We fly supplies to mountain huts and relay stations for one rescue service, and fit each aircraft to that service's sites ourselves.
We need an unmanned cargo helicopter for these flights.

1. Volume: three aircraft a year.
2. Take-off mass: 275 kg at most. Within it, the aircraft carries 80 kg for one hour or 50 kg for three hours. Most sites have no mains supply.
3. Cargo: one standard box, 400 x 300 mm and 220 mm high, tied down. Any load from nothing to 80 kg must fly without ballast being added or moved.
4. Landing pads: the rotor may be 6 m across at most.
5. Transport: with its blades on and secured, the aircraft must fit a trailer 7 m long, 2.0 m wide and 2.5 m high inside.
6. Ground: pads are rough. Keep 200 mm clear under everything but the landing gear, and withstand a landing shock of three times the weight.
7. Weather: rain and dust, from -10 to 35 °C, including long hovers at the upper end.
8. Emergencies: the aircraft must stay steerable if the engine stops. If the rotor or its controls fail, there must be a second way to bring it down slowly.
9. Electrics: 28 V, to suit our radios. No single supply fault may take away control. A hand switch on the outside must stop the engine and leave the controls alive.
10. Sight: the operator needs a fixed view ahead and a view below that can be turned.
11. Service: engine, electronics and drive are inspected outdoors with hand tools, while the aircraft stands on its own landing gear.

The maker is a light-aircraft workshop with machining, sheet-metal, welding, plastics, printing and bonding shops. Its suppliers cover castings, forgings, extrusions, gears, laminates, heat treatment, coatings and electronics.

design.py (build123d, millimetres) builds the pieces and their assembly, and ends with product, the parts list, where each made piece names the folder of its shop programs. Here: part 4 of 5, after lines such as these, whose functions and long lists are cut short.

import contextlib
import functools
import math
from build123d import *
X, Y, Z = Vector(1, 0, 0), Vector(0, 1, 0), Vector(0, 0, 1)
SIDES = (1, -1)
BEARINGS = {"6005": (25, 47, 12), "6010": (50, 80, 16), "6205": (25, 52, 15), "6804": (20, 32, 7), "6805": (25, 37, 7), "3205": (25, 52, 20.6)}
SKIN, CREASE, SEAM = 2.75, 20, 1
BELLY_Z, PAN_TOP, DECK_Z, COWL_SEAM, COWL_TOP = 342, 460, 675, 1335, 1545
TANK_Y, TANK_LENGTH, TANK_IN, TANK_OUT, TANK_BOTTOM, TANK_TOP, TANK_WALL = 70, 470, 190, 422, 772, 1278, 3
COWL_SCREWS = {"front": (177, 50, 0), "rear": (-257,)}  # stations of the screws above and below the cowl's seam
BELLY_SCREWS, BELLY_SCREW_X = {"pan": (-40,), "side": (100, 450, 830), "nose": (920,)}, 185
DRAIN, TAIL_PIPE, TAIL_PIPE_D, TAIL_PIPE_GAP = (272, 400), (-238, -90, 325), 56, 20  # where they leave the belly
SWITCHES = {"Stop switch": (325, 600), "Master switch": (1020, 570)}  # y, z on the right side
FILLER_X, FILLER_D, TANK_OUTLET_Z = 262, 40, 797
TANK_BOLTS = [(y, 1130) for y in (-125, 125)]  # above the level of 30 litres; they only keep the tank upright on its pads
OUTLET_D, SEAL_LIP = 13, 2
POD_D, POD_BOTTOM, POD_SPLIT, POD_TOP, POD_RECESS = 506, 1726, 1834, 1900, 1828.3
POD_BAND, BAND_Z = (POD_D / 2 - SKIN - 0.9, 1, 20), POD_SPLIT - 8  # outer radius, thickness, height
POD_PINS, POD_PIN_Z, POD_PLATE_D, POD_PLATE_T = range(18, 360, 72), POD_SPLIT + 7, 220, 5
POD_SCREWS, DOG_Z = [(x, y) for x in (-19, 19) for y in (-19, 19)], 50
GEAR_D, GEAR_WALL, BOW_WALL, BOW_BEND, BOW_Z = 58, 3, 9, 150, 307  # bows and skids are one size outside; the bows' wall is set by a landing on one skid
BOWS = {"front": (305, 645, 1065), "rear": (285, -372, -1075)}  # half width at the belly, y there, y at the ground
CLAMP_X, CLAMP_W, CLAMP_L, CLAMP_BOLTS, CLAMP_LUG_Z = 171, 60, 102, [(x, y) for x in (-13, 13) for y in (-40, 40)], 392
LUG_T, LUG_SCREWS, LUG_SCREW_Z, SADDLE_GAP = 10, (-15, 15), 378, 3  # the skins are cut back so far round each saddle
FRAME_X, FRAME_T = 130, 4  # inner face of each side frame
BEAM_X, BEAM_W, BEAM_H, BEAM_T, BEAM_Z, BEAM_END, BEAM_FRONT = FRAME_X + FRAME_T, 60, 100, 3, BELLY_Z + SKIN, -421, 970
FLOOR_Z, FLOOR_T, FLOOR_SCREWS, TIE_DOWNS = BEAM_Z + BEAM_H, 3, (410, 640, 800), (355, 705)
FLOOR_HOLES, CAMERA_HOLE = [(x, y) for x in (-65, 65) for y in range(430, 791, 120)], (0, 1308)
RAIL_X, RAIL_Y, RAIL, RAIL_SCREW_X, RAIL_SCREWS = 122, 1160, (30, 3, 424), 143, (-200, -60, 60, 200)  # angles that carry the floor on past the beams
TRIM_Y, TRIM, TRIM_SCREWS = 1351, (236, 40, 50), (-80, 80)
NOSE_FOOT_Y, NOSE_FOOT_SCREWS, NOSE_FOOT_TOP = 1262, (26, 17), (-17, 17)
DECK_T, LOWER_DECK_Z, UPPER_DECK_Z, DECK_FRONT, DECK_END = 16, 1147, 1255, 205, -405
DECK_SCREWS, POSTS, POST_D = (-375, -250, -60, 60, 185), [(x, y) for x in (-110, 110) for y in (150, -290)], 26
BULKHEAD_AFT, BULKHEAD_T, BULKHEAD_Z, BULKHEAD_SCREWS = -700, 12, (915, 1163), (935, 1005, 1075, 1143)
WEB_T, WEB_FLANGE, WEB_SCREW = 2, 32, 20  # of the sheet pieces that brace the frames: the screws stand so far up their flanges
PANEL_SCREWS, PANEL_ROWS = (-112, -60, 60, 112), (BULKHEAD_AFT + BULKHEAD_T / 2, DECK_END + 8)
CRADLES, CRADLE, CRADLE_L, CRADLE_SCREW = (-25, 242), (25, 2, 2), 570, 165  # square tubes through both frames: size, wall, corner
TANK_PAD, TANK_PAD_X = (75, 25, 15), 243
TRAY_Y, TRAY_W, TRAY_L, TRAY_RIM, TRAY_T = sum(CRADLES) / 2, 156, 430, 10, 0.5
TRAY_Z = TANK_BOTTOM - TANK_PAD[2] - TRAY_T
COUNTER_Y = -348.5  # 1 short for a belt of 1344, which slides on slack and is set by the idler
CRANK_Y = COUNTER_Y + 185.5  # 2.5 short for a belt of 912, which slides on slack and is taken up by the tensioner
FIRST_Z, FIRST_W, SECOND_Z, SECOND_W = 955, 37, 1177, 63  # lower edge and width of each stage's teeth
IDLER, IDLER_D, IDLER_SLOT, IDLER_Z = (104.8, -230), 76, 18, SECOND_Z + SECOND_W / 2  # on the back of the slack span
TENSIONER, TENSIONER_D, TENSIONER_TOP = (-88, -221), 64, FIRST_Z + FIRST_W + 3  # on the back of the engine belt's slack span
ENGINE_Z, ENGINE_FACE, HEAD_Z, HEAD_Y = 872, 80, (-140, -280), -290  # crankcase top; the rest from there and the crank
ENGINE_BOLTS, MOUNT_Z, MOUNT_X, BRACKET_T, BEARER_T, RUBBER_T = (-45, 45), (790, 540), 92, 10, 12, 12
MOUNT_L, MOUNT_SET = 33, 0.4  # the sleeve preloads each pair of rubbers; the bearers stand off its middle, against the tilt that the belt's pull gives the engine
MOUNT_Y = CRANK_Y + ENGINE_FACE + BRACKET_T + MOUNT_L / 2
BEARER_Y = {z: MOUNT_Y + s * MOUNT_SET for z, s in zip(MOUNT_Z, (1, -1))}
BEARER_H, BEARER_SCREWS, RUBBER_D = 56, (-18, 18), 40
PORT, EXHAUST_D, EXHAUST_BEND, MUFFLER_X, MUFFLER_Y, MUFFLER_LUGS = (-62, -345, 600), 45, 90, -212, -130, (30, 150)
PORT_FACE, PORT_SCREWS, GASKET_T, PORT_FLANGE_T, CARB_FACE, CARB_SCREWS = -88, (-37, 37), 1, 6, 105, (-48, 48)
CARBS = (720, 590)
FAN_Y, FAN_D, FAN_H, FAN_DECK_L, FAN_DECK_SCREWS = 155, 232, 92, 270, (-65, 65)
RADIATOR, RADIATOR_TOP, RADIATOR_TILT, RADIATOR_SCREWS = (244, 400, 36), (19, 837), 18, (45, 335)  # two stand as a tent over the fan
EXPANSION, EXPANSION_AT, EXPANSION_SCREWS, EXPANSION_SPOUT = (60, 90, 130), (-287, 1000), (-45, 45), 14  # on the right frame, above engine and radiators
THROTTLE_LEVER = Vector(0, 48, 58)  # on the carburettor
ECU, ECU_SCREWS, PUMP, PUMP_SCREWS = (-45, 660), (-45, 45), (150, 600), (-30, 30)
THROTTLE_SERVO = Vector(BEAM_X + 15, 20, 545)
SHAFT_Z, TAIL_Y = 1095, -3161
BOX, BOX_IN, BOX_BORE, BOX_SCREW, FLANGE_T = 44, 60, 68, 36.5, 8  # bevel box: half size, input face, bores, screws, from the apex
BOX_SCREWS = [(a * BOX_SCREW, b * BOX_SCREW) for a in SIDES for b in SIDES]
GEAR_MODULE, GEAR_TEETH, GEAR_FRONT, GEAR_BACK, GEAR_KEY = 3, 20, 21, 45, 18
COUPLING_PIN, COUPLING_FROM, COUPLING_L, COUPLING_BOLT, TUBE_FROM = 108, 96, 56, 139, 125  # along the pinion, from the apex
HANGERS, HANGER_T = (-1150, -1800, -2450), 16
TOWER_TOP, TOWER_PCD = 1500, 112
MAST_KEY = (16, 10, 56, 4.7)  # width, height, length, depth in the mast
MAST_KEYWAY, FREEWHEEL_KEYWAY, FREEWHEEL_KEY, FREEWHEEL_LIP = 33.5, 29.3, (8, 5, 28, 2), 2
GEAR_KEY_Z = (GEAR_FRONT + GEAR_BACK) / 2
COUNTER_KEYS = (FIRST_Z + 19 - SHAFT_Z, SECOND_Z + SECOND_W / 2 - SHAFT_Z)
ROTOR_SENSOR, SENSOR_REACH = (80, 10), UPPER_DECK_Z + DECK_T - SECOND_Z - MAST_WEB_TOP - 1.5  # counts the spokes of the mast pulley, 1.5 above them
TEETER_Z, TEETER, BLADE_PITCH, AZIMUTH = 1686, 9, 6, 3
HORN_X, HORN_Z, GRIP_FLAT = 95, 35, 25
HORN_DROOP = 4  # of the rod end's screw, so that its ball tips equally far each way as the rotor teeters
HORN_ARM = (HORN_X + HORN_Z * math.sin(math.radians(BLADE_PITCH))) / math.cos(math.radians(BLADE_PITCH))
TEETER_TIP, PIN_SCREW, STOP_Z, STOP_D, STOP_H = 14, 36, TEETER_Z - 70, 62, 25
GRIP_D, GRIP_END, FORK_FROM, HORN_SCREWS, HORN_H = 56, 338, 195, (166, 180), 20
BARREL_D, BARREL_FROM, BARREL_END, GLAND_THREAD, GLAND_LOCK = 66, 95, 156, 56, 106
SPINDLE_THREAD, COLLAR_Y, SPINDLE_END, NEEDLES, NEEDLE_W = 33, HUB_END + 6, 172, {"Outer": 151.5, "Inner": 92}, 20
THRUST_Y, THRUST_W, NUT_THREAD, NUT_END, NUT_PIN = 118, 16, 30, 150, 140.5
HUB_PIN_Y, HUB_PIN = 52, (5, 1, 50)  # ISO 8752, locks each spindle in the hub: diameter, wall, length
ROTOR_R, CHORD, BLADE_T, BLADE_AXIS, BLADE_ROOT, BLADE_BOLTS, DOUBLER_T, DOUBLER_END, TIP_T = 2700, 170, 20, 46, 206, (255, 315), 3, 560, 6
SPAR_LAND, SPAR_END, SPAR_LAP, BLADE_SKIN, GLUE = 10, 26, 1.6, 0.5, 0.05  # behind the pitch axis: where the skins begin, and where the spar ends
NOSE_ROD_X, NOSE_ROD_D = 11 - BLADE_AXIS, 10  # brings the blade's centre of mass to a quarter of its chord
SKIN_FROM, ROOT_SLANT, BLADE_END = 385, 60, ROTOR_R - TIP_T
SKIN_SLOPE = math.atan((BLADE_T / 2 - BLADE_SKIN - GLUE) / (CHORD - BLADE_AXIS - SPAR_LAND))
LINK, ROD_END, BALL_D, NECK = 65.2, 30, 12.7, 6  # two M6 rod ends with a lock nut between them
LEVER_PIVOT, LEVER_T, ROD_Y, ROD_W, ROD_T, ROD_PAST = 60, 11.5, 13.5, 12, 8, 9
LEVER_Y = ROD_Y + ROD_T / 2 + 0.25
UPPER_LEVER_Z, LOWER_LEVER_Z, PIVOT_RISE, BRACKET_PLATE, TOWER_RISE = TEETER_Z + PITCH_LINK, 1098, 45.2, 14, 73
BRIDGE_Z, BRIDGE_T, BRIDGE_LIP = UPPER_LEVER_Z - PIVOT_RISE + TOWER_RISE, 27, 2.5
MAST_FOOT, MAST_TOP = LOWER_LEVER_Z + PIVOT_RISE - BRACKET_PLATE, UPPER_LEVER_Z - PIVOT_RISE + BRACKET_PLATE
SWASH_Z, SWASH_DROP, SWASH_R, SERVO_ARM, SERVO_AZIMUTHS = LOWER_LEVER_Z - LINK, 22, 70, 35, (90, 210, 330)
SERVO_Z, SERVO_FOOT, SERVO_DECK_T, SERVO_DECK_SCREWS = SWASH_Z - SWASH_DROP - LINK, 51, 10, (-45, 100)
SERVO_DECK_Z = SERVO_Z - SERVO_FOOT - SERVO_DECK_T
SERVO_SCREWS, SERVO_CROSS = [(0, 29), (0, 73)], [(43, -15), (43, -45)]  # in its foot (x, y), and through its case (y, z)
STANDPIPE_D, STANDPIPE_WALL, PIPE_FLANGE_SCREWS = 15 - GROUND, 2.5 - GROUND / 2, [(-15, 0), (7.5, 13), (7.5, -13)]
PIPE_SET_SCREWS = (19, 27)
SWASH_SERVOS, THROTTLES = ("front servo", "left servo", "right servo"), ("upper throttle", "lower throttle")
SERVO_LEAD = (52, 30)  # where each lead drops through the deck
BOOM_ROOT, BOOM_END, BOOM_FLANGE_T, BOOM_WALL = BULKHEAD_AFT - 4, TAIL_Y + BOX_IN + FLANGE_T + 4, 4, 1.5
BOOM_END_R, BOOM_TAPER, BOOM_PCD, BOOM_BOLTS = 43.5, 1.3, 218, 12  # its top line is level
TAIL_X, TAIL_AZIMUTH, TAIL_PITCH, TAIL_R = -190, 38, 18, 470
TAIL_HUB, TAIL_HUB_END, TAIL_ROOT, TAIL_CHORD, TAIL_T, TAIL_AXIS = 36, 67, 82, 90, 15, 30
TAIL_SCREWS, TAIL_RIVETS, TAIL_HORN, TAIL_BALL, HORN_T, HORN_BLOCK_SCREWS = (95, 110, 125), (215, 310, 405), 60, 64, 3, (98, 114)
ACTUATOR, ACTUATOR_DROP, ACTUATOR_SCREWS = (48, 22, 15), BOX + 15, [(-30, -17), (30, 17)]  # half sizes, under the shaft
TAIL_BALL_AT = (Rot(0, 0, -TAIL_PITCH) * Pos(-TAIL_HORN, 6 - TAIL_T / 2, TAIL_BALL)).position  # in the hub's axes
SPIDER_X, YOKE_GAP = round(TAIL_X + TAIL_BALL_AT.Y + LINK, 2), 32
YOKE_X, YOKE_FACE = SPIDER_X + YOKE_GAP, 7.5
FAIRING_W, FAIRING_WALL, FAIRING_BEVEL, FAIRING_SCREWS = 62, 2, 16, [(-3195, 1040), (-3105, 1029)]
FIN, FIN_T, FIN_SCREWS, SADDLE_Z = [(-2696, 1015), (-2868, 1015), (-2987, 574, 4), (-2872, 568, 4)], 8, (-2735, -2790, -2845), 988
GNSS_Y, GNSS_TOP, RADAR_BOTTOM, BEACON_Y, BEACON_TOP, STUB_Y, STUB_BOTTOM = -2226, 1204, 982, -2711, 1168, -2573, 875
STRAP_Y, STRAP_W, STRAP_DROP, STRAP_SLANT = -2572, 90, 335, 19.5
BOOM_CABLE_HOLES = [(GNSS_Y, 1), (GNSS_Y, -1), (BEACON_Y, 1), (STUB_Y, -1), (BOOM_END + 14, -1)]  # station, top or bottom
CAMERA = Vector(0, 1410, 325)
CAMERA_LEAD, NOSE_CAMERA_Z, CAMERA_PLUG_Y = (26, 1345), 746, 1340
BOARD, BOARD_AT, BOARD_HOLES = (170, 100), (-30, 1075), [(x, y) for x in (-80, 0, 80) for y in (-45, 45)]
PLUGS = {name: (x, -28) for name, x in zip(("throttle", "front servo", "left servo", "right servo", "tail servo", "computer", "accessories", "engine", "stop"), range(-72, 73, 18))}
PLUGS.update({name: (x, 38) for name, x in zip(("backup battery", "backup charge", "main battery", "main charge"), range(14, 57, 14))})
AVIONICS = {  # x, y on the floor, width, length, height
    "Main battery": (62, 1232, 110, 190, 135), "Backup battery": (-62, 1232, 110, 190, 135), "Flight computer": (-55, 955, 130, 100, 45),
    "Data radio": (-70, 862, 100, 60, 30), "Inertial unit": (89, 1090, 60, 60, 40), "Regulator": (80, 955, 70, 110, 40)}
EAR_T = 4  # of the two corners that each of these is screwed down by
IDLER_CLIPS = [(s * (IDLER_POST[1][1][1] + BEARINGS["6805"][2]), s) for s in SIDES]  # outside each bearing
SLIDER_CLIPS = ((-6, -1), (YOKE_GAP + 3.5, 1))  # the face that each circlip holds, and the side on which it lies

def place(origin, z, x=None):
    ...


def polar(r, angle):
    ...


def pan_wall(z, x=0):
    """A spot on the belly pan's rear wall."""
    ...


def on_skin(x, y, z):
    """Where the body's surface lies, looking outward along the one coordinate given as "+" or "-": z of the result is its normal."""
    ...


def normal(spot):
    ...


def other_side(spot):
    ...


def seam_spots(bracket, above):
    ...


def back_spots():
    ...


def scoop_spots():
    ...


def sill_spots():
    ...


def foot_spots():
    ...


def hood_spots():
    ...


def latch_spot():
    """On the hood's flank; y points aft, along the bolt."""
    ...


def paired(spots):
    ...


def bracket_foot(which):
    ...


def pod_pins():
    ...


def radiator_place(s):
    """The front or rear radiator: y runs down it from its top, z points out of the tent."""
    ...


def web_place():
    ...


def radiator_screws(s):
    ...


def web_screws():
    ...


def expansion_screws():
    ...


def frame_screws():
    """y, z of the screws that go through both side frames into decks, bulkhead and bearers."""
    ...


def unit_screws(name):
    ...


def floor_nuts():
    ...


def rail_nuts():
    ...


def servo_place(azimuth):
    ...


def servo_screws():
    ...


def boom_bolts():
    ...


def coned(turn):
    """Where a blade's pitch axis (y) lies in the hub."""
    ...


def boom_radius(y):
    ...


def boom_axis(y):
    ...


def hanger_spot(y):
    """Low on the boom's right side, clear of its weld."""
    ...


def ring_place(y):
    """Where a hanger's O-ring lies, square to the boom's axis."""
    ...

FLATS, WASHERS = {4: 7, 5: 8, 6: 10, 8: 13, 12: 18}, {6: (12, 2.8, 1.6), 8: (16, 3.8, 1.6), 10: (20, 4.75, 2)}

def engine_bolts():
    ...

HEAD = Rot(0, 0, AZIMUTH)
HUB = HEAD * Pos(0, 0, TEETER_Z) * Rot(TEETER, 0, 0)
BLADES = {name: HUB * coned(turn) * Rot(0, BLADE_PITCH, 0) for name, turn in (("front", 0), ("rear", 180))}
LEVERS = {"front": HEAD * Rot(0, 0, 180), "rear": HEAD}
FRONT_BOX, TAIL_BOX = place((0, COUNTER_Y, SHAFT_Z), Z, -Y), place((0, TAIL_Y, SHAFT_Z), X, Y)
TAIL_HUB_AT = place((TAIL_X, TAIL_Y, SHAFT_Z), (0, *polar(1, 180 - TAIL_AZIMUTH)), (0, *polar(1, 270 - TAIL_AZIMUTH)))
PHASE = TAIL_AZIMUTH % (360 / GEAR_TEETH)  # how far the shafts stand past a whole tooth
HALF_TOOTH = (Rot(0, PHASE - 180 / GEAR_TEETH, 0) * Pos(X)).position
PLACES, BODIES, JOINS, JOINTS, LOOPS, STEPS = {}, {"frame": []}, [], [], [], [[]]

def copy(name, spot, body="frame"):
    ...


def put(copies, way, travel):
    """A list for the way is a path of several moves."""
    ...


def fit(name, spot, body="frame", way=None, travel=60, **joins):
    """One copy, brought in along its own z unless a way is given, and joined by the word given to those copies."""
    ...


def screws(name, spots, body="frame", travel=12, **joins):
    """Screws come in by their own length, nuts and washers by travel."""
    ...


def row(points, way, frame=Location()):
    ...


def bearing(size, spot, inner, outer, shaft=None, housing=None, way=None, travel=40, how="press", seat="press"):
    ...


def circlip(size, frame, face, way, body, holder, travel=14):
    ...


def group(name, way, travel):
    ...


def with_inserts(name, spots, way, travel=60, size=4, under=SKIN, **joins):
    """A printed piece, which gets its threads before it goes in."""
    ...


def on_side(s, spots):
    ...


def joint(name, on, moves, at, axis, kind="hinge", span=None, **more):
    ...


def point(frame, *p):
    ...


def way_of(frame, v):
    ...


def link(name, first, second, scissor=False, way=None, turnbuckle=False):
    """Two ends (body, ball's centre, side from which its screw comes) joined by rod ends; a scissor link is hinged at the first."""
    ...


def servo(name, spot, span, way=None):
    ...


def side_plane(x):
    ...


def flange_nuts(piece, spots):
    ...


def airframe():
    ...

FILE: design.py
def power_plant():
    fit("Engine controller", place((BEAM_X, *ECU), X, Y))
    fit("Fuel pump", place((BEAM_X, PUMP[0], PUMP[1] + 25), X, Y))
    screws("Unit screw", row([(FRAME_X, ECU[0], ECU[1] + u) for u in ECU_SCREWS] + [(FRAME_X, PUMP[0] + u, PUMP[1] + 25) for u in PUMP_SCREWS], -X))
    throttle = place(THROTTLE_SERVO, -Y, X)
    servo("throttle", throttle, [-30, 30], X)
    screws("Servo bolt", row([(15, y, z) for y, z in SERVO_CROSS], X, throttle))
    screws("M4 nut", row([(-15 - FRAME_T, y, z) for y, z in SERVO_CROSS], -X, throttle))
    engine_at, mounts = Pos(0, CRANK_Y, ENGINE_Z), [(s * MOUNT_X, z) for z in MOUNT_Z for s in SIDES]
    for s in SIDES:
        for x, z in mounts:
            fit("Isolator", place((x, MOUNT_Y + s * (MOUNT_L / 2 - RUBBER_T), z), Y * s), travel=15)
    with group("engine", -Y, 420):
        engine = put([copy("Engine", engine_at), copy("Crankshaft", engine_at, "crankshaft")], Z, 60)
        for z in MOUNT_Z:
            fit("Engine bracket", place((0, CRANK_Y + ENGINE_FACE, z), Y, X))
        screws("Engine bolt", row([Vector(p) + Y * BRACKET_T for p in engine_bolts()], Y, engine_at))
    for x, z in mounts:
        fit("Mount washer", place((x, MOUNT_Y + MOUNT_L / 2, z), Y), travel=10)
        screws("Mount bolt", row([(x, MOUNT_Y + MOUNT_L / 2 + 2, z)], Y))
    fit("Clutch", engine_at, "crankshaft", press="Crankshaft-1")
    screws("Clutch bolt", row([(0, CRANK_Y, FIRST_Z + FIRST_W + 1.5)], Z), "crankshaft")
    for name, z in zip(THROTTLES, CARBS):
        spot = place((CARB_FACE, CRANK_Y, z), X, Y)
        put([copy("Carburettor", spot), copy("Throttle lever", spot, name)], X, 120)
        joint(name, "frame", name, point(spot, *THROTTLE_LEVER), Z, span=[-30, 30])
        screws("Carburettor screw", row([(CARB_FACE + 8, CRANK_Y + u, z) for u in CARB_SCREWS], X))
    fit("Coolant pipe", Location(), way=X, press=engine)  # held and sealed by the gland nuts of the two water necks
    port = place((PORT_FACE, *PORT[1:]), -X, -Y)
    fit("Exhaust gasket", port, travel=20)
    with group("header", -X, 60):  # lagged with basalt tape, which is left off
        fit("Exhaust flange", port * Pos(0, 0, GASKET_T), way=X, weld=fit("Exhaust pipe", Location()))  # TIG
    screws("Exhaust screw", row([(0, u, GASKET_T + PORT_FLANGE_T) for u in PORT_SCREWS], Z, port))
    fit("Muffler", Pos(MUFFLER_X, MUFFLER_Y, PORT[2]), way=Y, travel=40)  # its sprung ball joint, which lets the engine shake, is drawn as a plain socket
    screws("Unit screw", row([(-FRAME_X, y, PORT[2]) for y in MUFFLER_LUGS], X))
    for end in SIDES[::-1]:
        fit("Radiator", radiator_place(end), way=Y, travel=360)
        for s in SIDES:
            screws("Frame screw", row([(s * BEAM_X, y, z) for y, z in radiator_screws(end)], X * s))
    fit("Expansion tank", Pos(BEAM_X, *EXPANSION_AT), way=X)
    screws("Unit screw", row([(FRAME_X, y, z) for y, z in expansion_screws()], -X))
    joint("crankshaft", "frame", "crankshaft", engine_at.position, Z)


def controls():
    centre, deck = Pos(0, 0, SWASH_Z), SERVO_DECK_Z + SERVO_DECK_T
    fit("Servo deck", Pos(0, 0, SERVO_DECK_Z))
    fit("Pipe flange", Pos(0, 0, deck))
    screws("Servo screw", row([(x, y, SERVO_DECK_Z) for x, y in PIPE_FLANGE_SCREWS], -Z))
    fit("Standpipe", Pos(0, 0, deck))
    screws("Set screw", row([(STANDPIPE_D / 2 + 4, 0, deck + z) for z in PIPE_SET_SCREWS], X))
    arms = [servo(name, servo_place(a), [-35, 35]) for name, a in zip(SWASH_SERVOS, SERVO_AZIMUTHS)]
    screws("Servo screw", row([(p.X, p.Y, SERVO_DECK_Z) for p in servo_screws()], -Z))
    with group("swashplate", Z, 850):
        ring = fit("Fixed ring", centre, "fixed ring")
        seat = put([copy("Swash seat", centre, "fixed ring"), copy("Swash ball", centre, "swash sleeve")], Z, 30)
        JOINS.append([seat, ring, "glue"])
        fit("Swash sleeve", centre, "swash sleeve", glue="Swash ball-1")
        with group("turning ring", Z, 40):
            turning = fit("Turning ring", HEAD * centre, "turning ring")
            bearing("6010", centre * Pos(0, 0, -8), "fixed ring", "turning ring", ring, turning, -Z, how="glue", seat="glue")
            circlip(80, centre, -8, -1, "turning ring", turning)
        circlip(50, centre, 8, 1, "fixed ring", ring)
    joint("collective", "frame", "swash sleeve", centre.position, Z, "slide", [-21, 21])
    joint("cyclic", "swash sleeve", "fixed ring", centre.position, Z, "ball")
    joint("turning ring", "fixed ring", "turning ring", centre.position, Z)
    for k, arm in enumerate(arms):
        link(arm[0] + " link", arm, ("fixed ring", arm[1] + Z * LINK, arm[2]), scissor=not k)


def bevel_box(box, shaft_at, shaft_name, body, deck=False):
    """Box, cross shaft with its gear, and both caps; the gear sits on the box's +z side."""
    fit("Bevel box", box)
    screws("Grease plug", row([(0, BOX, 0)], Y, box))
    with group(body + " with gear", normal(box), 330):
        shaft = fit(shaft_name, shaft_at, body)
        fit("Gear key", shaft_at * Pos(8.5, 0, GEAR_KEY_Z), body, way_of(shaft_at, X), 10, press=shaft)
        fit("Mitre gear", shaft_at, body, travel=200, press=shaft)
    for turn in (180, 0):
        cap = box * Rot(turn, 0, 0)
        rings = bearing("6005", cap * Pos(0, 0, GEAR_BACK), body, "frame", shaft, travel=200)
        fit("Bearing cap", cap, travel=200, press=rings[1])
        if turn or not deck:
            screws("Cap screw", row([(x, y, BOX + FLANGE_T) for x, y in BOX_SCREWS], Z, cap))
    return shaft


def pinion(box, name):
    way = way_of(box, X)
    shaft_at, seat = place(box.position, way, HALF_TOOTH), place(box.position, way, normal(box))
    with group(name, way, 80):
        cartridge = fit("Pinion cartridge", seat)
        rings = bearing("6005", shaft_at * Pos(0, 0, 75), "tail shaft", "frame", housing=cartridge)  # the shoulder between the outer rings holds the pinion both ways
        shaft = fit("Pinion shaft", shaft_at, "tail shaft", travel=90, press=rings[0])
        fit("Inner spacer", shaft_at, "tail shaft", -way)
        bearing("6005", shaft_at * Pos(0, 0, GEAR_BACK), "tail shaft", "frame", shaft, cartridge, -way)
        fit("Gear key", shaft_at * Pos(8.5, 0, GEAR_KEY_Z), "tail shaft", HALF_TOOTH, 10, press=shaft)
        fit("Mitre gear", shaft_at, "tail shaft", -way, press=shaft)
        fit("Gear washer", shaft_at * place((0, 0, GEAR_FRONT), -Z), "tail shaft", travel=10)
        screws("Gear screw", row([(0, 0, GEAR_FRONT - 1.5)], -Z, shaft_at), "tail shaft")
        fit("Drive pin", shaft_at * place((-15, 0, COUPLING_PIN), X), "tail shaft", travel=35, press=shaft)
    return seat


def idler_screw(z, way):
    screws("M10 washer", row([(*IDLER, z)], way))
    screws("Post screw", row([Vector(*IDLER, z) + way * WASHERS[10][2]], way))


def idler():
    """Slides in the slots of both decks to set the main belt."""
    spot = Pos(*IDLER, IDLER_Z)
    with group("idler", X, 90):
        axle, roller = fit("Idler post", spot), fit("Idler roller", spot, "idler", travel=90)
        for way in (Z, -Z):
            bearing("6805", spot * place(way * 5.5, way), "frame", "idler", axle, roller, travel=50)
        for clip in IDLER_CLIPS:
            circlip(25, spot, *clip, "frame", axle, travel=40)
    idler_screw(LOWER_DECK_Z, -Z)
    joint("idler", "frame", "idler", spot.position, Z)


def tensioner():
    """Its spring takes up what the engine moves on its rubbers."""
    fit("Tensioner post", Pos(*TENSIONER), way=-Z)
    screws("Post screw", row([(*TENSIONER, LOWER_DECK_Z + DECK_T)], Z))
    spot = Pos(*TENSIONER, FIRST_Z)
    put([copy("Tensioner hub", spot), copy("Tensioner roller", spot, "tensioner")], -Z, 50)
    screws("Tensioner bolt", row([(*TENSIONER, FIRST_Z - 3)], -Z))
    joint("tensioner", "frame", "tensioner", spot.position, Z)


def transmission():
    counter, top = Pos(0, COUNTER_Y, SHAFT_Z) * Rot(0, 0, PHASE), UPPER_DECK_Z + DECK_T
    joint("main rotor", "frame", "mast", (0, 0, TEETER_Z), Z)
    with group("transmission", Z, 780):
        shaft = bevel_box(FRONT_BOX, counter, "Countershaft", "countershaft", deck=True)
        screws("Cap screw", row([(x, y, BOX_IN + FLANGE_T) for x, y in BOX_SCREWS], Z, pinion(FRONT_BOX, "front pinion")))
        fit("Countershaft spacer", Pos(0, COUNTER_Y, FIRST_Z + 39), "countershaft", -Z, 90)
        fit("Pulley key", counter * Pos(8.5, 0, COUNTER_KEYS[0]), "countershaft", way_of(counter, X), 10, press=shaft)
        with group("freewheel pulley", -Z, 50):
            spot = counter * Pos(0, 0, FIRST_Z - SHAFT_Z)
            freewheel = fit("Freewheel", spot, "countershaft")
            fit("Freewheel key", spot * Pos(26 - FREEWHEEL_KEY[3], 0, (FIRST_W - FREEWHEEL_LIP) / 2), "countershaft", way_of(counter, X), 10, press=freewheel)
            circlip(52, spot, 0, -1, "countershaft", fit("Freewheel pulley", spot, "countershaft", press=freewheel))
        fit("End washer", place((0, COUNTER_Y, FIRST_Z - 1), -Z), "countershaft")
        fit("Lock washer", place((0, COUNTER_Y, FIRST_Z - 5), -Z), "countershaft", travel=10)
        screws("Shaft screw", row([(0, COUNTER_Y, FIRST_Z - 7)], -Z), "countershaft")
        fit("Lower deck", Pos(0, 0, LOWER_DECK_Z), travel=140)
        screws("Deck screw", row([(x, COUNTER_Y + y, LOWER_DECK_Z + DECK_T) for x, y in BOX_SCREWS], Z))
        fit("Pulley key", counter * Pos(8.5, 0, COUNTER_KEYS[1]), "countershaft", way_of(counter, X), 10, press=shaft)
        fit("Pinion pulley", counter * Pos(0, 0, SECOND_Z - SHAFT_Z), "countershaft", travel=130)
        tensioner()
        with group("mast with pulley", Z, 80):
            mast = fit("Mast", HEAD, "mast")
            for side in LEVERS.values():
                fit("Mast key", side * Pos(28 - MAST_KEY[3], 0, SECOND_Z + SECOND_W / 2), "mast", way_of(side, X), 10, press=mast)
            fit("Mast pulley", HEAD * Pos(0, 0, SECOND_Z), "mast", -Z, 130, press=mast)  # shrunk on
            for name in ("Mast spacer", "Mast shim"):
                fit(name, Pos(0, 0, LOWER_DECK_Z + 19), "mast", -Z)
            bearing("6010", Pos(0, 0, LOWER_DECK_Z + 3), "mast", "frame", mast, way=-Z)
        STEPS[-1].append({"put": [copy("Main belt", Pos(0, 0, SECOND_Z + 0.5))], "in_place": "wound"})  # endless: it slides on with the pinion, before the upper deck
        idler()
        for p in POSTS:
            fit("Deck post", Pos(*p, LOWER_DECK_Z + DECK_T))
        screws("Post screw", row([(*p, LOWER_DECK_Z) for p in POSTS], -Z))
        bearing("6205", Pos(0, COUNTER_Y, UPPER_DECK_Z - 2), "countershaft", "frame", shaft)
        fit("Upper deck", Pos(0, 0, UPPER_DECK_Z), travel=470)
        screws("Post screw", row([(*p, top) for p in POSTS], Z))
        idler_screw(top, Z)
        bearing("6010", Pos(0, 0, TOWER_TOP - 22), "mast", "frame", mast, travel=260)
        fit("Mast tower", Pos(0, 0, top), travel=460)
        screws("Tower screw", row([(*polar(TOWER_PCD / 2, 60 * k), top + 10) for k in range(6)], Z))
        fit("Rotor sensor", Pos(*ROTOR_SENSOR, top), travel=SENSOR_REACH + 10)
        lever_bracket(HEAD * Pos(0, 0, LOWER_LEVER_Z + PIVOT_RISE) * Rot(180, 0, 0), -Z)
        for name, side in LEVERS.items():
            fit("Push rod", side * Pos(0, ROD_Y, LOWER_LEVER_Z), name + " rod", travel=660)
            lever(name, "lower", LOWER_LEVER_Z)
    for s in SIDES:
        screws("Frame screw", row([(s * BEAM_X, y, z) for y, z in frame_screws()[:len(DECK_SCREWS)]], X * s))
    STEPS[-1].append({"put": [copy("Engine belt", Pos(0, 0, FIRST_Z + 0.5))], "in_place": "wound"})  # endless: it goes over both free shaft ends with the tensioner pinned back
    joint("countershaft", "frame", "countershaft", counter.position, Z)
    joint("tail shaft", "frame", "tail shaft", (0, HANGERS[1], SHAFT_Z), Y)
    for name, side in LEVERS.items():
        LOOPS.append({"between": [name + " rod", name + " lower lever"], "at": point(side, 0, ROD_Y, LOWER_LEVER_Z), "axis": way_of(side, Y)})
        ends = [(body, point(side, HORN_X, 0, z), way_of(side, -Y)) for body, z in ((name + " lower lever", LOWER_LEVER_Z), ("turning ring", SWASH_Z))]
        link(name + " swash link", *ends, name == "rear", [way_of(side, -Y) * 30, Y * -470, Z * -720] if name == "rear" else None)  # the rear one through the open rear


def lever_bracket(spot, way):
    fit("Lever bracket", spot, "mast", way, 130 if way.Z > 0 else 30)
    for s in SIDES:
        screws("Bracket screw", row([(0, s * 36, BRACKET_PLATE / 2)], Y * s, spot), "mast")


def lever(name, level, z):
    side, body = LEVERS[name], f"{name} {level} lever"
    spot = side * place((0, LEVER_Y + LEVER_T, z), -Y, X)
    with group(body, way_of(side, Y), 40):
        piece = fit("Pitch lever", spot, body)
        for x in (-LEVER_PIVOT, 0):
            fit("Pivot bush", spot * Pos(x, 0), body, travel=15, press=piece)
    for x, holder in ((-LEVER_PIVOT, "mast"), (0, name + " rod")):
        fit("Pivot screw", side * place((x, LEVER_Y + 11.75, z), Y), holder, travel=24)
    joint(body, "mast", body, point(side, -LEVER_PIVOT, LEVER_Y + LEVER_T / 2, z), way_of(side, Y))


def bracing_and_tanks():
    top = LOWER_DECK_Z + DECK_T
    fit("Shear panel", Pos(0, 0, top), way=-Y, travel=330)
    screws("Web screw", row([(x, y, top + WEB_T) for x in PANEL_SCREWS for y in PANEL_ROWS], Z))
    with group("front web", Y, 80):
        flange_nuts(fit("Front web", web_place()), web_screws())
    for s in SIDES:
        screws("Web screw", row([(s * BEAM_X, y, z) for y, z in web_screws()], X * s))
    for y in CRADLES:
        fit("Tank cradle", Pos(0, y, TRAY_Z - CRADLE[0] / 2), way=X, travel=CRADLE_L)
    for s in SIDES:
        spot = Pos(0, TANK_Y) * Rot(0, 0, 90 - 90 * s)
        with group(f"tray {s:+}", X * s, 170):
            tray = fit("Drip tray", Pos(s * (BEAM_X + TRAY_W / 2), TRAY_Y, TRAY_Z) * Rot(0, 0, 90 - 90 * s))
            fit("Grommet", Pos(s * DRAIN[0], TRAY_Y, TRAY_Z + TRAY_T), travel=10, press=tray)
            for y in CRADLES:
                fit("Tank pad", Pos(s * TANK_PAD_X, y, TRAY_Z + TRAY_T), travel=20, glue=tray)
        screws("Tray screw", row([(s * CRADLE_SCREW, y, TRAY_Z + TRAY_T) for y in CRADLES], Z))
        for nut in row([(s * CRADLE_SCREW, y, TRAY_Z - CRADLE[0]) for y in CRADLES], -Z):
            fit("M5 nut", nut, way=[Z * -10, X * s * 150])
        for y, z in TANK_BOLTS:
            fit("Tank spacer", spot * place((BEAM_X, y, z), X))
        with group(f"tank {s:+}", X * s, 130):
            tank = fit("Fuel tank", spot)
            for y, z in TANK_BOLTS:
                fit("Tank insert", spot * place((TANK_IN, y, z), -X), travel=25, crimp=tank)
            outlet = spot * place((TANK_IN, 0, TANK_OUTLET_Z), -X)
            fit("Tank outlet", outlet * Pos(0, 0, SEAL_LIP), travel=20, press=fit("Outlet seal", outlet, travel=12, press=tank))
        for screw in row([(FRAME_X, y, z) for y, z in TANK_BOLTS], -X, spot):  # in through the front web, or through the frame's window
            fit("Tank screw", screw, way=[X * s * -165, Z * -20, Y * 150] if screw.position.Y > 0 else [X * s * -74, Y * -130, Z * -60, X * s * 400])


def tail():
    shaft_at = place((0, COUNTER_Y, SHAFT_Z), -Y, HALF_TOOTH)
    with group("boom", -Y, 80):
        boom = fit("Tail boom", Location())
        fit("Boom root flange", place((0, BULKHEAD_AFT, boom_axis(BOOM_ROOT)), -Y, X), way=Y, weld=boom)  # TIG
        fit("Boom end flange", place((0, BOOM_END, SHAFT_Z), -Y, X), weld=boom)
        for y, s in BOOM_CABLE_HOLES:
            fit("Grommet", place((0, y, boom_axis(y) + s * (boom_radius(y) + 0.3)), Z * s), travel=10, press=boom)
        with group("tail drive", Vector(0, *polar(1, -BOOM_TAPER)), 2400):
            drive = fit("Tail drive tube", shaft_at * Pos(0, 0, TUBE_FROM), "tail shaft")
            for name, y in zip(("Front", "Middle", "Rear"), HANGERS):
                rings = bearing("6804", place((0, y + 3.5, SHAFT_Z), -Y), "tail shaft", "frame", drive, travel=y - TAIL_Y, how="glue")
                with_inserts(name + " hanger", [hanger_spot(y)], -Y, y - TAIL_Y, under=BOOM_WALL + 0.3, glue=rings[1])
                fit(name + " O-ring", ring_place(y), way=-Y, travel=y - TAIL_Y)
            for end in (shaft_at, place((0, TAIL_Y, SHAFT_Z), Y, HALF_TOOTH)):
                fit("Shaft coupling", end, "tail shaft", -normal(end))
                screws("Coupling bolt", row([(15, 0, COUPLING_BOLT)], X, end), "tail shaft")
                screws("M6 nut", row([(-15, 0, COUPLING_BOLT)], -X, end), "tail shaft")
        screws("Hanger screw", [hanger_spot(y) * Pos(0, 0, 0.3) for y in HANGERS])
    screws("Boom screw", row([(x, BOOM_ROOT, boom_axis(BOOM_ROOT) + z) for x, z in boom_bolts()], -Y))
    with group("tail gearbox", -Y, 80):
        bevel_box(TAIL_BOX, place(TAIL_BOX.position, X, way_of(TAIL_HUB_AT, X)), "Tail rotor shaft", "tail rotor")
        seat = pinion(TAIL_BOX, "rear pinion")
    screws("Gearbox screw", row([(x, y, BOX_IN + FLANGE_T + BOOM_FLANGE_T) for x, y in BOX_SCREWS], Z, seat))
    actuator = Pos(0, TAIL_Y, SHAFT_Z - ACTUATOR_DROP)
    put([copy("Tail actuator", actuator), copy("Actuator rod", actuator, "pitch yoke")], -Z, 40)
    screws("Actuator screw", row([(*p, 4 - ACTUATOR[2]) for p in ACTUATOR_SCREWS], -Z, actuator))
    with_inserts("Left tail fairing", row([(0, *p) for p in FAIRING_SCREWS], X), -X, 240, under=0)
    fit("Right tail fairing", Location(), way=X, travel=80)
    screws("Fairing screw", row([(8, *p) for p in FAIRING_SCREWS], X))
    spider_at = TAIL_HUB_AT * Pos(0, SPIDER_X - TAIL_X, 0) * Rot(-90, 0, 0)
    with group("pitch slider", -X, 150):
        sleeve = fit("Slider sleeve", spider_at, "pitch slider")
        fit("Pitch spider", spider_at, "pitch slider", -X, 20, glue=sleeve)
        circlip(25, spider_at, *SLIDER_CLIPS[0], "pitch slider", sleeve)
        yoke = fit("Pitch yoke", place((YOKE_X, TAIL_Y, SHAFT_Z), X, Y), "pitch yoke", travel=20)
        bearing("6805", place((YOKE_X - 3.5, TAIL_Y, SHAFT_Z), X), "pitch slider", "pitch yoke", sleeve, yoke, how="glue", seat="glue")
        circlip(25, spider_at, *SLIDER_CLIPS[1], "pitch slider", sleeve)
        circlip(37, place((YOKE_X, TAIL_Y, SHAFT_Z), X), 3.5, 1, "pitch yoke", yoke)
    fit("M6 nut", actuator * place((YOKE_X - 6, 0, 0), -X), "pitch yoke", [X * -10, Z * -100])
    joint("tail rotor", "frame", "tail rotor", TAIL_HUB_AT.position, -X)
    joint("tail servo", "frame", "pitch yoke", point(actuator, -ACTUATOR[0], 0, 0), -X, "slide", [-1.9, 27])
    joint("pitch slider", "pitch yoke", "pitch slider", (YOKE_X, TAIL_Y, SHAFT_Z), X)
    fit("Tail hub", TAIL_HUB_AT, "tail rotor", -X)
    screws("Tail hub bolt", row([(-TAIL_HUB / 2, 0, 0)], -X, TAIL_HUB_AT), "tail rotor")
    screws("M6 nut", row([(TAIL_HUB / 2, 0, 0)], X, TAIL_HUB_AT), "tail rotor")
    for name, turn in (("upper", 0), ("lower", 180)):
        side, body = TAIL_HUB_AT * Rot(0, turn, 0), name + " tail blade"
        blade, span, face = side * Rot(0, 0, -TAIL_PITCH), normal(side), -TAIL_T / 2
        fit("Tail spindle", blade, body)
        fit("Tail thrust bearing", side * Pos(0, 0, 43), body, travel=100)
        fit("Tail gland", side, "tail rotor", travel=90)
        with group(body, span, 60):
            fit("Tail blade", blade, body)
            fit("Tail spar", blade, body, travel=270)
            screws("Blade rivet", row([(0, face, z) for z in TAIL_RIVETS], -Y, blade), body)
        with group(name + " tail horn", -X, 30):
            fit("Tail horn", blade * Pos(0, face, 0) * Rot(90, 0, 0), body)
            fit("Horn block", blade * Pos(-TAIL_HORN, face + 6, 0), body, way_of(blade, Y), 20)
            screws("Horn block screw", row([(-TAIL_HORN, face - HORN_T, z) for z in HORN_BLOCK_SCREWS], -Y, blade), body)
        screws("Tail blade screw", row([(0, face - HORN_T, z) for z in TAIL_SCREWS], -Y, blade), body)
        screws("M5 nut", row([(0, -face, z) for z in TAIL_SCREWS], Y, blade), body)
        joint(name + " tail pitch", "tail rotor", body, point(side, 0, 0, TAIL_HUB_END), -span, span=[-8.5 - TAIL_PITCH, 20 - TAIL_PITCH])
        ball = point(side, *TAIL_BALL_AT)
        link(name + " tail link", (body, ball, -span), ("pitch slider", ball + X * LINK, span), not turn, way_of(side, -X))
    for name, unit, y, z, s in (("Antenna pedestal", "Satellite antenna", GNSS_Y, GNSS_TOP, 1), ("Altimeter pedestal", "Altimeter", GNSS_Y, RADAR_BOTTOM + 8, -1),
                                ("Beacon pedestal", "Beacon", BEACON_Y, BEACON_TOP, 1), ("Aerial stub", "Whip aerial", STUB_Y, STUB_BOTTOM, -1)):
        fit(unit, place((0, y, z), Z * s), travel=20, glue=fit(name, Location(), way=Z * s, glue=boom))  # each unit is bedded in sealant, which a knife cuts
    fit("Fin saddle", Location(), way=-Z, glue=boom)
    fit("Tail fin", side_plane(0), way=-Z)
    screws("Fin screw", row([(-11, y, SADDLE_Z + 14) for y in FIN_SCREWS], -X))
    screws("M5 nut", row([(11, y, SADDLE_Z + 14) for y in FIN_SCREWS], X))


def floor_and_avionics():
    top = FLOOR_Z + FLOOR_T
    with group("floor", Z, 60):
        floor = fit("Cargo floor", Pos(0, 0, FLOOR_Z))
        posts = [(BOARD_AT[0] + x, BOARD_AT[1] + y) for x, y in BOARD_HOLES]
        for p in posts:
            fit("Board standoff", Pos(*p, FLOOR_Z), way=-Z, travel=15, press=floor)
        fit("Power board", Pos(*BOARD_AT, FLOOR_Z + 12))
        screws("Board screw", row([(*p, FLOOR_Z + 13.6) for p in posts], Z))
        screws("Floor clinch nut", row([(*p, FLOOR_Z) for p in floor_nuts()], -Z), press=floor)
        screws("M5 clinch nut", row([(*p, FLOOR_Z) for p in rail_nuts()], -Z), press=floor)
        screws("M6 clinch nut", row([(x, TRIM_Y, FLOOR_Z) for x in TRIM_SCREWS], -Z), press=floor)
        with_inserts("Nose foot", foot_spots() + row([(0, NOSE_FOOT_Y + u, FLOOR_Z + SKIN) for u in NOSE_FOOT_TOP], Z), -Z, size=5)
        screws("Floor screw", row([(0, NOSE_FOOT_Y + u, top) for u in NOSE_FOOT_TOP], Z))
    for y in FLOOR_SCREWS:
        fit("Loom clip", Pos(CLAMP_X, y, top))
        screws("Floor screw", row([(CLAMP_X, y, top + 1.5), (-CLAMP_X, y, top)], Z))
    for s in SIDES:
        fit("Nose rail", Pos(s * RAIL_X, RAIL_Y, top) * Rot(0, 0, 90 - 90 * s))
        screws("Floor screw", row([(s * RAIL_SCREW_X, RAIL_Y + u, top + RAIL[1]) for u in RAIL_SCREWS], Z))
    fit("Trim weight", Pos(0, TRIM_Y, top))
    screws("Trim screw", row([(x, TRIM_Y, top + TRIM[2]) for x in TRIM_SCREWS], Z))
    for name, (x, y, *_) in AVIONICS.items():  # each is changed from above, through the hatch
        fit(name, Pos(x, y, top))
        screws("Avionics screw", row([(*p, top + EAR_T) for p in unit_screws(name)], Z))
    screws("Cargo eye", row([(s * CLAMP_X, y, top) for y in TIE_DOWNS for s in SIDES], Z))
    screws("M8 nut", row([(s * CLAMP_X, y, FLOOR_Z - BEAM_T) for y in TIE_DOWNS for s in SIDES], -Z), travel=18)


def anchor_nuts(spots, shell):
    for spot in spots:
        fit("Anchor nut", spot * Pos(0, 0, -SKIN - 0.05) * Rot(180, 0, 0), travel=10, glue=shell)


def landing_gear():
    """The saddles bear on the beams, and each clamp's four bolts come from below."""
    with group("belly pan", -Z, 170):
        pan = fit("Belly pan", Location())
        for s, hand in zip(SIDES, ("Right", "Left")):
            with_inserts(hand + " sill strip", on_side(s, sill_spots()), X * -s, 20, glue=pan)
    belly_screws("pan", SIDES)
    clamps = [(bow, s * CLAMP_X, BOWS[bow][1]) for bow in BOWS for s in SIDES]
    with group("skids", -Z, 100):
        skids = [fit("Right skid", Location())]
        bows = {bow: fit(bow.capitalize() + " bow", Location(), way=-X, weld=skids[0]) for bow in BOWS}  # TIG, in a jig
        fit("Left skid", Location(), way=-X, weld=list(bows.values()))
        for bow, x, y in clamps:
            fit("Skid saddle" if bow == "front" else "Rear saddle", Pos(x, y, BOW_Z), clamp=bows[bow])
    for bow, x, y in clamps:
        fit("Skid cap", Pos(x, y, BOW_Z) * Rot(180, 0, 0), clamp=bows[bow])
        screws("Clamp bolt", row([(x + u, y + v, BOW_Z - 14) for u, v in CLAMP_BOLTS], -Z))
    for spot in [pan_wall(LUG_SCREW_Z, s * CLAMP_X + x) for s in SIDES for x in LUG_SCREWS]:
        screws("Lug screw", [spot * Pos(0, 0, LUG_T)])
        fit("M4 nut", spot * place(Z * -SKIN, -Z), way=[normal(spot) * -12, Z * 100, Y * -200])


def belly_screws(shell, sides):
    screws("Belly screw", row([(s * BELLY_SCREW_X, y, BELLY_Z - 0.3 * (shell != "pan")) for y in BELLY_SCREWS[shell] for s in sides], -Z))


def side_shells():
    """They slide on and off sideways while the aircraft stands on its skids."""
    for s, hand in zip(SIDES, ("Right", "Left")):
        for which in COWL_SCREWS:
            with_inserts(f"{hand} {which} bracket", on_side(s, seam_spots(which, True) + seam_spots(which, False)), Z)
            foot = Pos(s * bracket_foot(which)[0], bracket_foot(which)[1], UPPER_DECK_Z + DECK_T + 30)
            fit("Bracket washer", foot, travel=10)
            screws("Cowl bracket screw", [foot * Pos(0, 0, 1.6)])
        with group(hand.lower() + " shell", X * s, 450):
            shell = fit(hand + " side shell", Location())
            anchor_nuts(on_side(s, hood_spots()[:-1]), shell)
            fit("Grommet", on_side(s, [on_skin(*DRAIN, "-")])[0] * Pos(0, 0, 0.1), travel=10, press=shell)
            for name, at in SWITCHES.items() if s > 0 else ():
                fit(name, on_skin("+", *at))
                fit("Switch nut", on_skin("+", *at) * Pos(0, 0, -SKIN - 0.12) * Rot(180, 0, 0))
        belly_screws("side", [s])
        screws("Panel screw", on_side(s, seam_spots("front", False)[:2]))


def covers():
    for s, hand in zip(SIDES, ("Right", "Left")):
        with group(hand.lower() + " nose", X * s, 340):
            shell = fit(hand + " nose shell", Location())
            anchor_nuts(on_side(s, hood_spots()[-1:]), shell)
            fit("Grommet", on_side(s, [on_skin(*CAMERA_LEAD, "-")])[0] * Pos(0, 0, 0.1), travel=10, press=shell)
        belly_screws("nose", [s])
        fit(hand + " engine cover", Location(), way=X * s, travel=450)
        if s > 0:
            with_inserts("Back strip", paired(back_spots()), -X)
            with_inserts("Scoop strip", paired(scoop_spots()), -X)
        spots = [seam_spots("front", False)[2], *seam_spots("rear", False), *back_spots()[2:], *scoop_spots(), *sill_spots()]
        screws("Panel screw", on_side(s, spots))
        filler = Pos(s * FILLER_X, TANK_Y, TANK_TOP)
        seal = fit("Filler seal", filler, travel=12, press=f"Fuel tank-{1 + (s < 0)}")
        fit("Filler cap", filler * Pos(0, 0, SEAL_LIP), travel=20, press=seal)  # a quarter turn spreads it in the seal
    with group("camera turret", -Z, 60):
        fit("Camera bracket", Location())
        put([copy("Turret base", Pos(CAMERA)), copy("Turret ball", Pos(CAMERA), "turret")], -Z, 40)
        screws("Turret screw", row([CAMERA + Vector(x, 0, 88) for x in (-22, 22)], Z))
    screws("Camera bracket screw", [spot * Pos(0, 0, 6) for spot in foot_spots()])
    joint("turret", "frame", "turret", CAMERA + Z * 70, Z)
    fit("Camera plug", place((0, CAMERA_PLUG_Y, NOSE_CAMERA_Z), Y), way=Z)  # in the nose camera's lead, so that the hood can be taken away
    hood = fit("Cargo hood", Location(), travel=100)
    screws("Hood screw", [spot * Pos(0, 0, SKIN) for spot in paired(hood_spots())])
    for spot in (latch_spot(), other_side(latch_spot()) * Rot(0, 0, 180)):
        fit("Hood latch", spot, way=[way_of(spot, -Y) * 25, normal(spot) * 30], glue=hood)
    fit("Nose camera", place((0, 1535, NOSE_CAMERA_Z), Y), glue=fit("Nose camera housing", Location(), glue=hood))
    for s, hand in zip(SIDES, ("Right", "Left")):  # in halves, which come off with the rotor head in place
        fit(hand + " cowl", Location(), way=X * s, travel=260)
    screws("Panel screw", paired([*seam_spots("front", True), *seam_spots("rear", True), *back_spots()[:2]]))

def rotor_head():
    fit("Teeter stop", HEAD * Pos(0, 0, STOP_Z), "mast", travel=240)
    for s in SIDES:
        screws("Stop screw", row([(s * STOP_D / 2, 0, STOP_Z)], X * s, HEAD), "mast")
    with group("hub", Z, 240):
        hub, spindles = fit("Rotor hub", HUB, "hub"), []
        for s in SIDES:
            fit("Teeter bush", HUB * place((0, 0, 0), X * s), "hub", travel=25, press=hub)
        for turn in (0, 180):  # each spindle is tightened, drilled through the hub's hole and pinned
            spindles.append(fit("Blade spindle", HUB * coned(turn) * Rot(-90, 0, 0), "hub", travel=50))
            fit("Hub pin", HUB * coned(turn) * Pos(0, HUB_PIN_Y, -HUB_PIN[2] / 2), "hub", press=[hub, spindles[-1]])
    fit("Teeter block", HEAD * Pos(0, 0, TEETER_Z), "mast", travel=190)
    for s in SIDES:
        fit("Teeter pin", HEAD * place((0, 0, TEETER_Z), X * s, Z), "mast", travel=60)
    joint("teeter", "mast", "hub", HUB.position, way_of(HEAD, X), span=[-10 - TEETER, 10 - TEETER], holds_by="load")
    lever_bracket(HEAD * Pos(0, 0, UPPER_LEVER_Z - PIVOT_RISE), Z)
    screws("Pin screw", row([(s * PIN_SCREW, 0, MAST_TOP) for s in SIDES], Z, HEAD), "mast")  # through bracket and pin into the block
    for (name, blade), spindle in zip(BLADES.items(), spindles):
        span_at, body, side = blade * Rot(-90, 0, 0), name + " blade", LEVERS[name]
        span, spindle_at = normal(span_at), span_at * Rot(0, 0, -BLADE_PITCH)
        with group(name + " gland", span, 100):  # the bearings run in grease; each is drawn as one ring
            gland = fit("Grip gland", span_at, body)
            fit("Inner needle bearing", span_at * Pos(0, 0, NEEDLES["Inner"]), body, -span, 30, press=gland)
            fit("Grip seal", span_at * Pos(0, 0, NEEDLES["Inner"] - 4), body, -span, 10, press=gland)
        fit("Thrust bearing", span_at * Pos(0, 0, THRUST_Y), body, travel=60)
        nut = fit("Spindle nut", spindle_at, "hub", travel=45)
        fit("Nut pin", spindle_at * place((-25, 0, NUT_PIN), X), "hub", travel=55, press=nut)
        fit("Needle inner ring", spindle_at * Pos(0, 0, NEEDLES["Outer"]), "hub", travel=25, press=spindle)
        with group(name + " grip", span, 90):
            grip = fit("Blade grip", span_at, body)
            fit("Outer needle bearing", span_at * Pos(0, 0, NEEDLES["Outer"]), body, -span, 85, press=grip)
        screws("Set screw", row([(0, GLAND_THREAD / 2 + 4, GLAND_LOCK)], Y, span_at), body)
        fit("Pitch horn", blade * Pos(0, 0, GRIP_FLAT), body, travel=30)
        for spot in row([(0, y, GRIP_FLAT + HORN_H) for y in HORN_SCREWS], Z, blade):
            screws("M6 washer", [spot], body)
            screws("Horn screw", [spot * Pos(0, 0, WASHERS[6][2])], body)
        joint(name + " pitch", "hub", body, point(blade, 0, 110, 0), span, span=[-8 - BLADE_PITCH, 20 - BLADE_PITCH])  # 0 to 12 collective, 8 cyclic
        lever(name, "upper", UPPER_LEVER_Z)
        joint(name + " rod", name + " upper lever", name + " rod", point(side, 0, ROD_Y, UPPER_LEVER_Z), way_of(side, Y))
        on_horn = (body, point(blade, -HORN_ARM, 0, HORN_Z), way_of(blade * Rot(-HORN_DROOP, 0, 0), -Y))
        link(name + " pitch link", (name + " upper lever", point(side, HORN_X, 0, UPPER_LEVER_Z), way_of(side, -Y)), on_horn, way=way_of(side, X), turnbuckle=True)
        with group(body, span, 150):
            piece = fit("Main blade", span_at, body)
            fit("Nose rod", span_at * Pos(NOSE_ROD_X, 0), body, travel=BLADE_END - BLADE_ROOT + 10, glue=piece)
            core = fit("Blade core", span_at, body, way_of(blade, X), 20)
            for s in SIDES:
                skin_at = blade * Pos(SPAR_LAND, 0, s * BLADE_T / 2) * Rot(0, s * math.degrees(SKIN_SLOPE), 0) * Pos(0, 0, -BLADE_SKIN * (s > 0))
                fit("Blade skin", skin_at, body, way_of(blade, Z * s), 20, glue=[piece, core])
            for z, way in ((BLADE_T / 2, Z), (-BLADE_T / 2 - DOUBLER_T, -Z)):
                fit("Root doubler", blade * Pos(0, 0, z), body, way_of(blade, way), glue=piece)
            fit("Blade tip", span_at * Pos(0, 0, BLADE_END), body, glue=piece)
        for y in BLADE_BOLTS:
            fit("Blade bolt", blade * Pos(0, y, GRIP_FLAT), body, travel=70)
            fit("M12 nut", blade * place((0, y, -GRIP_FLAT), -Z), body, [way_of(blade, -Z) * 16, way_of(blade, -X) * 300])
    stub_at = Pos(0, 0, BRIDGE_Z + BRIDGE_LIP)
    with group("pod bearing", Z, 80):
        bridge = fit("Steady bridge", HEAD * Pos(0, 0, BRIDGE_Z), "mast")
        rings = bearing("3205", stub_at, "frame", "mast", housing=bridge)
        circlip(52, stub_at, BEARINGS["3205"][2], 1, "mast", bridge)
        circlip(25, stub_at, 0, -1, "frame", fit("Pod stub", stub_at, travel=40, press=rings[0]))
    screws("Bridge screw", row([(s * LEVER_PIVOT, 0, BRIDGE_Z + BRIDGE_T - 7) for s in SIDES], Z, HEAD), "mast")
    screws("Dog screw", row([(12, 0, DOG_Z)], X, stub_at))
    with group("pod base", Z, 130):
        base = fit("Pod base", Location())
        fit("Pod plate", Pos(0, 0, POD_RECESS - POD_PLATE_T), way=-Z, travel=110, glue=base)
    screws("Pod screw", row([(x, y, POD_RECESS) for x, y in POD_SCREWS], Z))
    band = fit("Pod band", Pos(0, 0, BAND_Z), glue=base)
    fit("Parachute", Pos(0, 0, POD_RECESS + SKIN), travel=100, rests=base)
    screws("Shear pin", pod_pins(), press=[fit("Pod lid", Location(), travel=120), band])  # they spread behind the band, and the ejector shears them
    rear = BLADES["rear"]
    lift = way_of(rear * Rot(0, -STRAP_SLANT, 0), Z)
    fit("Tie strap", rear, "strap", lift, STRAP_DROP + 30)
    joint("strap", "frame", "strap", point(rear, 0, -STRAP_Y, BLADE_T / 2), lift, "slide", [0, 1250], loose=True)  # taken off by hand before flight


def lay_out():
    for stage in (airframe, power_plant, transmission, bracing_and_tanks, tail, floor_and_avionics, landing_gear, side_shells, covers, rotor_head):
        stage()


def at(name, piece):
    return [spot * piece for spot in PLACES[name]]


# ---------------------------------------------------------------- leads and hoses
# Beyond the floor's clips the looms are tied to the frames every 150, and each hose end has a worm-drive clip; these are left off
def cable(d, *corners, finish="black rubber", first="frame", last="frame"):
    """Straight runs between corners, with bends of up to four diameters."""
    corners = [Vector(c) for c in corners]
    through = [[first, corners[0], (corners[1] - corners[0]).normalized()]]
    for a, b, c in zip(corners, corners[1:], corners[2:]):
        reach = min(4 * d, 0.48 * (b - a).length, 0.48 * (c - b).length)
        through += [["frame", b + way * reach * k, way] for way, k in (((b - a).normalized(), -1), ((c - b).normalized(), 1))]
    return {"d": d, "finish": finish, "through": [*through, [last, corners[-1], (corners[-1] - corners[-2]).normalized()]]}


def from_plug(name, z=530):
    x, y = (a + b for a, b in zip(BOARD_AT, PLUGS[name]))
    return [(x, y, FLOOR_Z + 13.6), (x, y, z)]


def from_unit(name, z=530):
    x, y, _, _, height = AVIONICS[name]
    return [(x, y, FLOOR_Z + FLOOR_T + height + 8), (x, y, z)]


def to_switch(name, dz=0):
    spot = on_skin("+", *SWITCHES[name])
    return [point(spot, 0, 0, -90) + Z * dz, point(spot, 0, 0, -40) + Z * dz]


def lane(k, y_end):
    """Over the regulator, and aft through the clips on the right beam."""
    x, z = CLAMP_X + 16 + 8 * (k % 4), FLOOR_Z + 11 + 8 * (k // 4)
    return [(x, 990, z + 75), (x, 920, z + 75), (x, 850, z), (x, y_end, z)]


def up_the_boom(k, start):
    x, y, z = 106 + 7 * (k % 3), -470 - 8 * k, lane(k, 0)[-1][2]
    return [*start, *lane(k, -320), (x, -400, z), (x, y, z), (x, y, 930), (6 * k - 60, BULKHEAD_AFT + 60, 1058)]


def up_the_frame(k, start, z):
    """In through the small window behind the radiators, and up under the servo deck."""
    y = 8 * k - 10
    x = lane(k, y)[-1][0]
    return [*start, *lane(k, y + 40), (x, y, 515), (215, y, 545), (215, y, 694), (108, y, 694), (108, y, z)]


def to_the_engine(z):
    """In through the large window, under the lower carburettor."""
    return [(205, -104, z), (108, -104, z), (108, -40, z - 22)]


def harness():
    computer, engine_box, starter = from_unit("Flight computer", 545), (BEAM_X + 40, *ECU), (-108, CRANK_Y - 35, 500)
    leads = [cable(6, *from_plug(name, z), *from_unit("Flight computer", z)[::-1]) for name, z in (("computer", 560), ("accessories", 572))]
    for name, z, dz in (("main", 625, 5), ("backup", 645, -5)):
        leads += [cable(8, *from_unit(name.capitalize() + " battery", z), (170, 1090, z), *to_switch("Master switch", dz)),
                  cable(8, *from_plug(name + " battery", 570 + 2 * dz), *to_switch("Master switch", dz)),
                  cable(7, *from_unit("Regulator", 595 + dz), *from_plug(name + " charge", 595 + dz)[::-1])]
    leads += [cable(7, *from_unit("Regulator", 550), *lane(3, -60), *to_the_engine(484), (50, -40, 456), (50, CRANK_Y + 87, 456)),
              cable(8, *from_unit("Main battery", 640), (150, 1060, 640), *lane(7, -60), *to_the_engine(494), (-108, -40, 472), (-108, -110, 500), starter),
              cable(8, *(Vector(p) + X * 30 for p in from_unit("Main battery", 660)), (165, 1060, 660), *lane(15, -40), (220, -115, 494), (98, -115, 494), (98, -50, 472),
                    (-90, -50, 472), (-90, -110, 500), (-90, CRANK_Y - 20, 500)),  # the starter's return, since the engine hangs on rubber
              cable(6, *from_unit("Regulator", 540), (*FLOOR_HOLES[-1], 540), (*FLOOR_HOLES[-1], 400), (0, 400, 400), (0, FAN_Y + FAN_D / 2 + 5, 400)),
              cable(5, *from_plug("stop", 520), (235, 990, 520), (235, 480, 520), *to_switch("Stop switch")),
              cable(6, *from_plug("throttle"), *lane(0, 130), (187, 110, 585), (155, 110, 585), (155, 71, 585)),
              cable(7, *from_plug("engine"), *lane(1, 0), (215, ECU[0], 520), (215, *ECU), engine_box)]
    leads += [cable(4, *from_unit("Flight computer", 535), *from_unit(name, 535)[::-1]) for name in ("Data radio", "Inertial unit")]
    for k, name, a in zip((2, 4, 5), SWASH_SERVOS, SERVO_AZIMUTHS):
        drop = point(servo_place(a), *SERVO_LEAD, -25)
        leads.append(cable(6, *up_the_frame(k, from_plug(name), 856), (drop.X, drop.Y, 856), drop, point(servo_place(a), 15, SERVO_LEAD[1], -25)))
    belly, pack = on_skin(*CAMERA_LEAD, "-").position, POD_RECESS + SKIN + 45
    leads += [cable(3, *up_the_frame(6, computer, 840), (3.2, 0, 840), (3.2, 0, pack)),
              cable(6, (-22, BEARER_Y[MOUNT_Z[0]], MOUNT_Z[0] + BEARER_H / 2), (-22, BEARER_Y[MOUNT_Z[0]], 845), (-1.6, 0, 845), (-1.6, 0, pack), finish="white plastic"),  # the parachute's line, spliced round the bearer
              cable(4, *from_unit("Flight computer", 610), (0, 1130, 610), (*CAMERA_HOLE, 610), (*CAMERA_HOLE, FLOOR_Z - 10), belly + Vector(0, -4, 12), belly + Vector(0, 7, -22), CAMERA + Vector(24, -18, 73)),
              cable(3, *from_unit("Flight computer", 720), (-70, 1250, 720), (0, 1250, 730), (60, 1000, 730), (0, 1000, NOSE_CAMERA_Z), (0, CAMERA_PLUG_Y + 20, NOSE_CAMERA_Z)),  # slack enough to lift the hood
              cable(3, (0, CAMERA_PLUG_Y + 25, NOSE_CAMERA_Z), (0, 1535, NOSE_CAMERA_Z))]
    for k, y, z in ((8, GNSS_Y, GNSS_TOP - 8), (12, BEACON_Y, BEACON_TOP - 8)):
        x = 6 * k - 60
        leads.append(cable(3, *up_the_boom(k, computer), (x, y + 70, 1058), (2.2 * x, y + 35, 1085), (x, y + 8, 1116), (0, y, 1124), (0, y, z)))
    for k, start, y, z in ((9, computer, GNSS_Y, RADAR_BOTTOM + 16), (11, [*from_unit("Data radio", 550), (60, 1010, 550)], STUB_Y, STUB_BOTTOM + 8)):
        leads.append(cable(3, *up_the_boom(k, start), (6 * k - 60, y + 40, 1058), (0, y, 1058), (0, y, z)))
    hole, low = BOOM_CABLE_HOLES[-1][0], SHAFT_Z - BOX - 8
    leads.append(cable(4, *up_the_boom(10, from_plug("tail servo")), (0, hole + 40, 1060), (0, hole + 4, 1060), (0, hole - 4, low), (0, TAIL_Y + ACTUATOR[1], low)))
    out = [engine_box, (200, *ECU)]
    leads += [cable(4, *out, (225, 60, 660), (215, PUMP[0], PUMP[1] + 25), (BEAM_X + 48, PUMP[0], PUMP[1] + 25)),
              cable(6, *out, (205, -60, 504), *to_the_engine(504), (-100, -40, 482), (-108, -110, 510), starter),
              cable(3, *out, (146, -116, 700), (146, -116, 1230), (160, -110, 1312), (ROTOR_SENSOR[0], -70, 1312), (*ROTOR_SENSOR, 1312), (*ROTOR_SENSOR, UPPER_DECK_Z + DECK_T + 22))]
    leads += [cable(7, *out, (205, -100, 655), (190, -300, 655), (120, -380, 690), (120, -530, 690), (x, -530, ENGINE_Z + z), (x, CRANK_Y + HEAD_Y - 30, ENGINE_Z + z), finish="red rubber")
              for z in HEAD_Z for x in (-18, 18)]
    inlet, outlet = (PUMP[0] - 42, PUMP[1] + 25), TANK_IN - SEAL_LIP - 22
    hoses = [cable(11, (s * outlet, TANK_Y, TANK_OUTLET_Z), (inside, TANK_Y, TANK_OUTLET_Z), (inside, 30, 740), (inside, 30, z), (x, 30, z), (x, 85, z - 10), (x, 90, inlet[1]), (x, *inlet))
             for s, inside, x, z in ((1, 90, 146, 655), (-1, 70, 164, 672))]
    for s in SIDES:  # PTFE drains
        x, y = s * DRAIN[0], DRAIN[1]
        hoses.append(cable(6, (x, TRAY_Y, TRAY_Z + 1), (x, TRAY_Y, 724), (x, y, 712), (x, y, BELLY_Z - 8), finish="white plastic"))
    for name, z in zip(THROTTLES, CARBS):
        tip = Vector(CARB_FACE + THROTTLE_LEVER.Z + SERVO_ARM, CRANK_Y + 4, z + THROTTLE_LEVER.Y + 2)
        hoses += [cable(9, (160, PUMP[0], PUMP[1] + 45), (160, PUMP[0], 700), (230, 40, 700), (230, -90, z - 38), (163, -110, z - 38), (163, CRANK_Y + 24, z - 38)),
                  cable(4, THROTTLE_SERVO + Vector(SERVO_ARM, 0, NECK), (178, -116, THROTTLE_SERVO.Z + NECK), (178, -116, tip.Z - 30), (tip.X, -110, tip.Z), tip, first="throttle", last=name)]
    rear, front, face = radiator_place(-1), radiator_place(1), RADIATOR[2] / 2
    for x, z, y, u in ((-45, 715, 10, 25), (45, 615, -33, RADIATOR[1] - 25)):  # to the rear core, whose tanks are joined to those of the front one
        hoses += [cable(25, (x, CRANK_Y + ENGINE_FACE, z), (x, y, z), point(rear, -x, u, 55), point(rear, -x, u, face)), cable(25, point(rear, -100, u, -face), point(front, 100, u, -face))]
    x, (y, z), top = BEAM_X + EXPANSION[0] / 2, EXPANSION_AT, point(rear, -70, 25, face + 52)  # this hose falls all the way to the rear core's top tank
    hoses.append(cable(10, (x, y, z - EXPANSION[2] / 2 - EXPANSION_SPOUT), (x, y, 858), (x, top.Y, top.Z + 1), top, point(rear, -70, 25, face)))
    return leads + hoses


GREY, DARK_GREY, BLACK, WHITE = "#4b515b paint", "#3b404a paint", "#222428 paint", "#e9ebee paint"


def made(folder, material, finish, **more):
    return {"folder": folder, "material": material, "finish": finish, **more}


def bought(name, finish, grams, **more):
    return {"bought": name, "finish": finish, "grams": grams, **more}
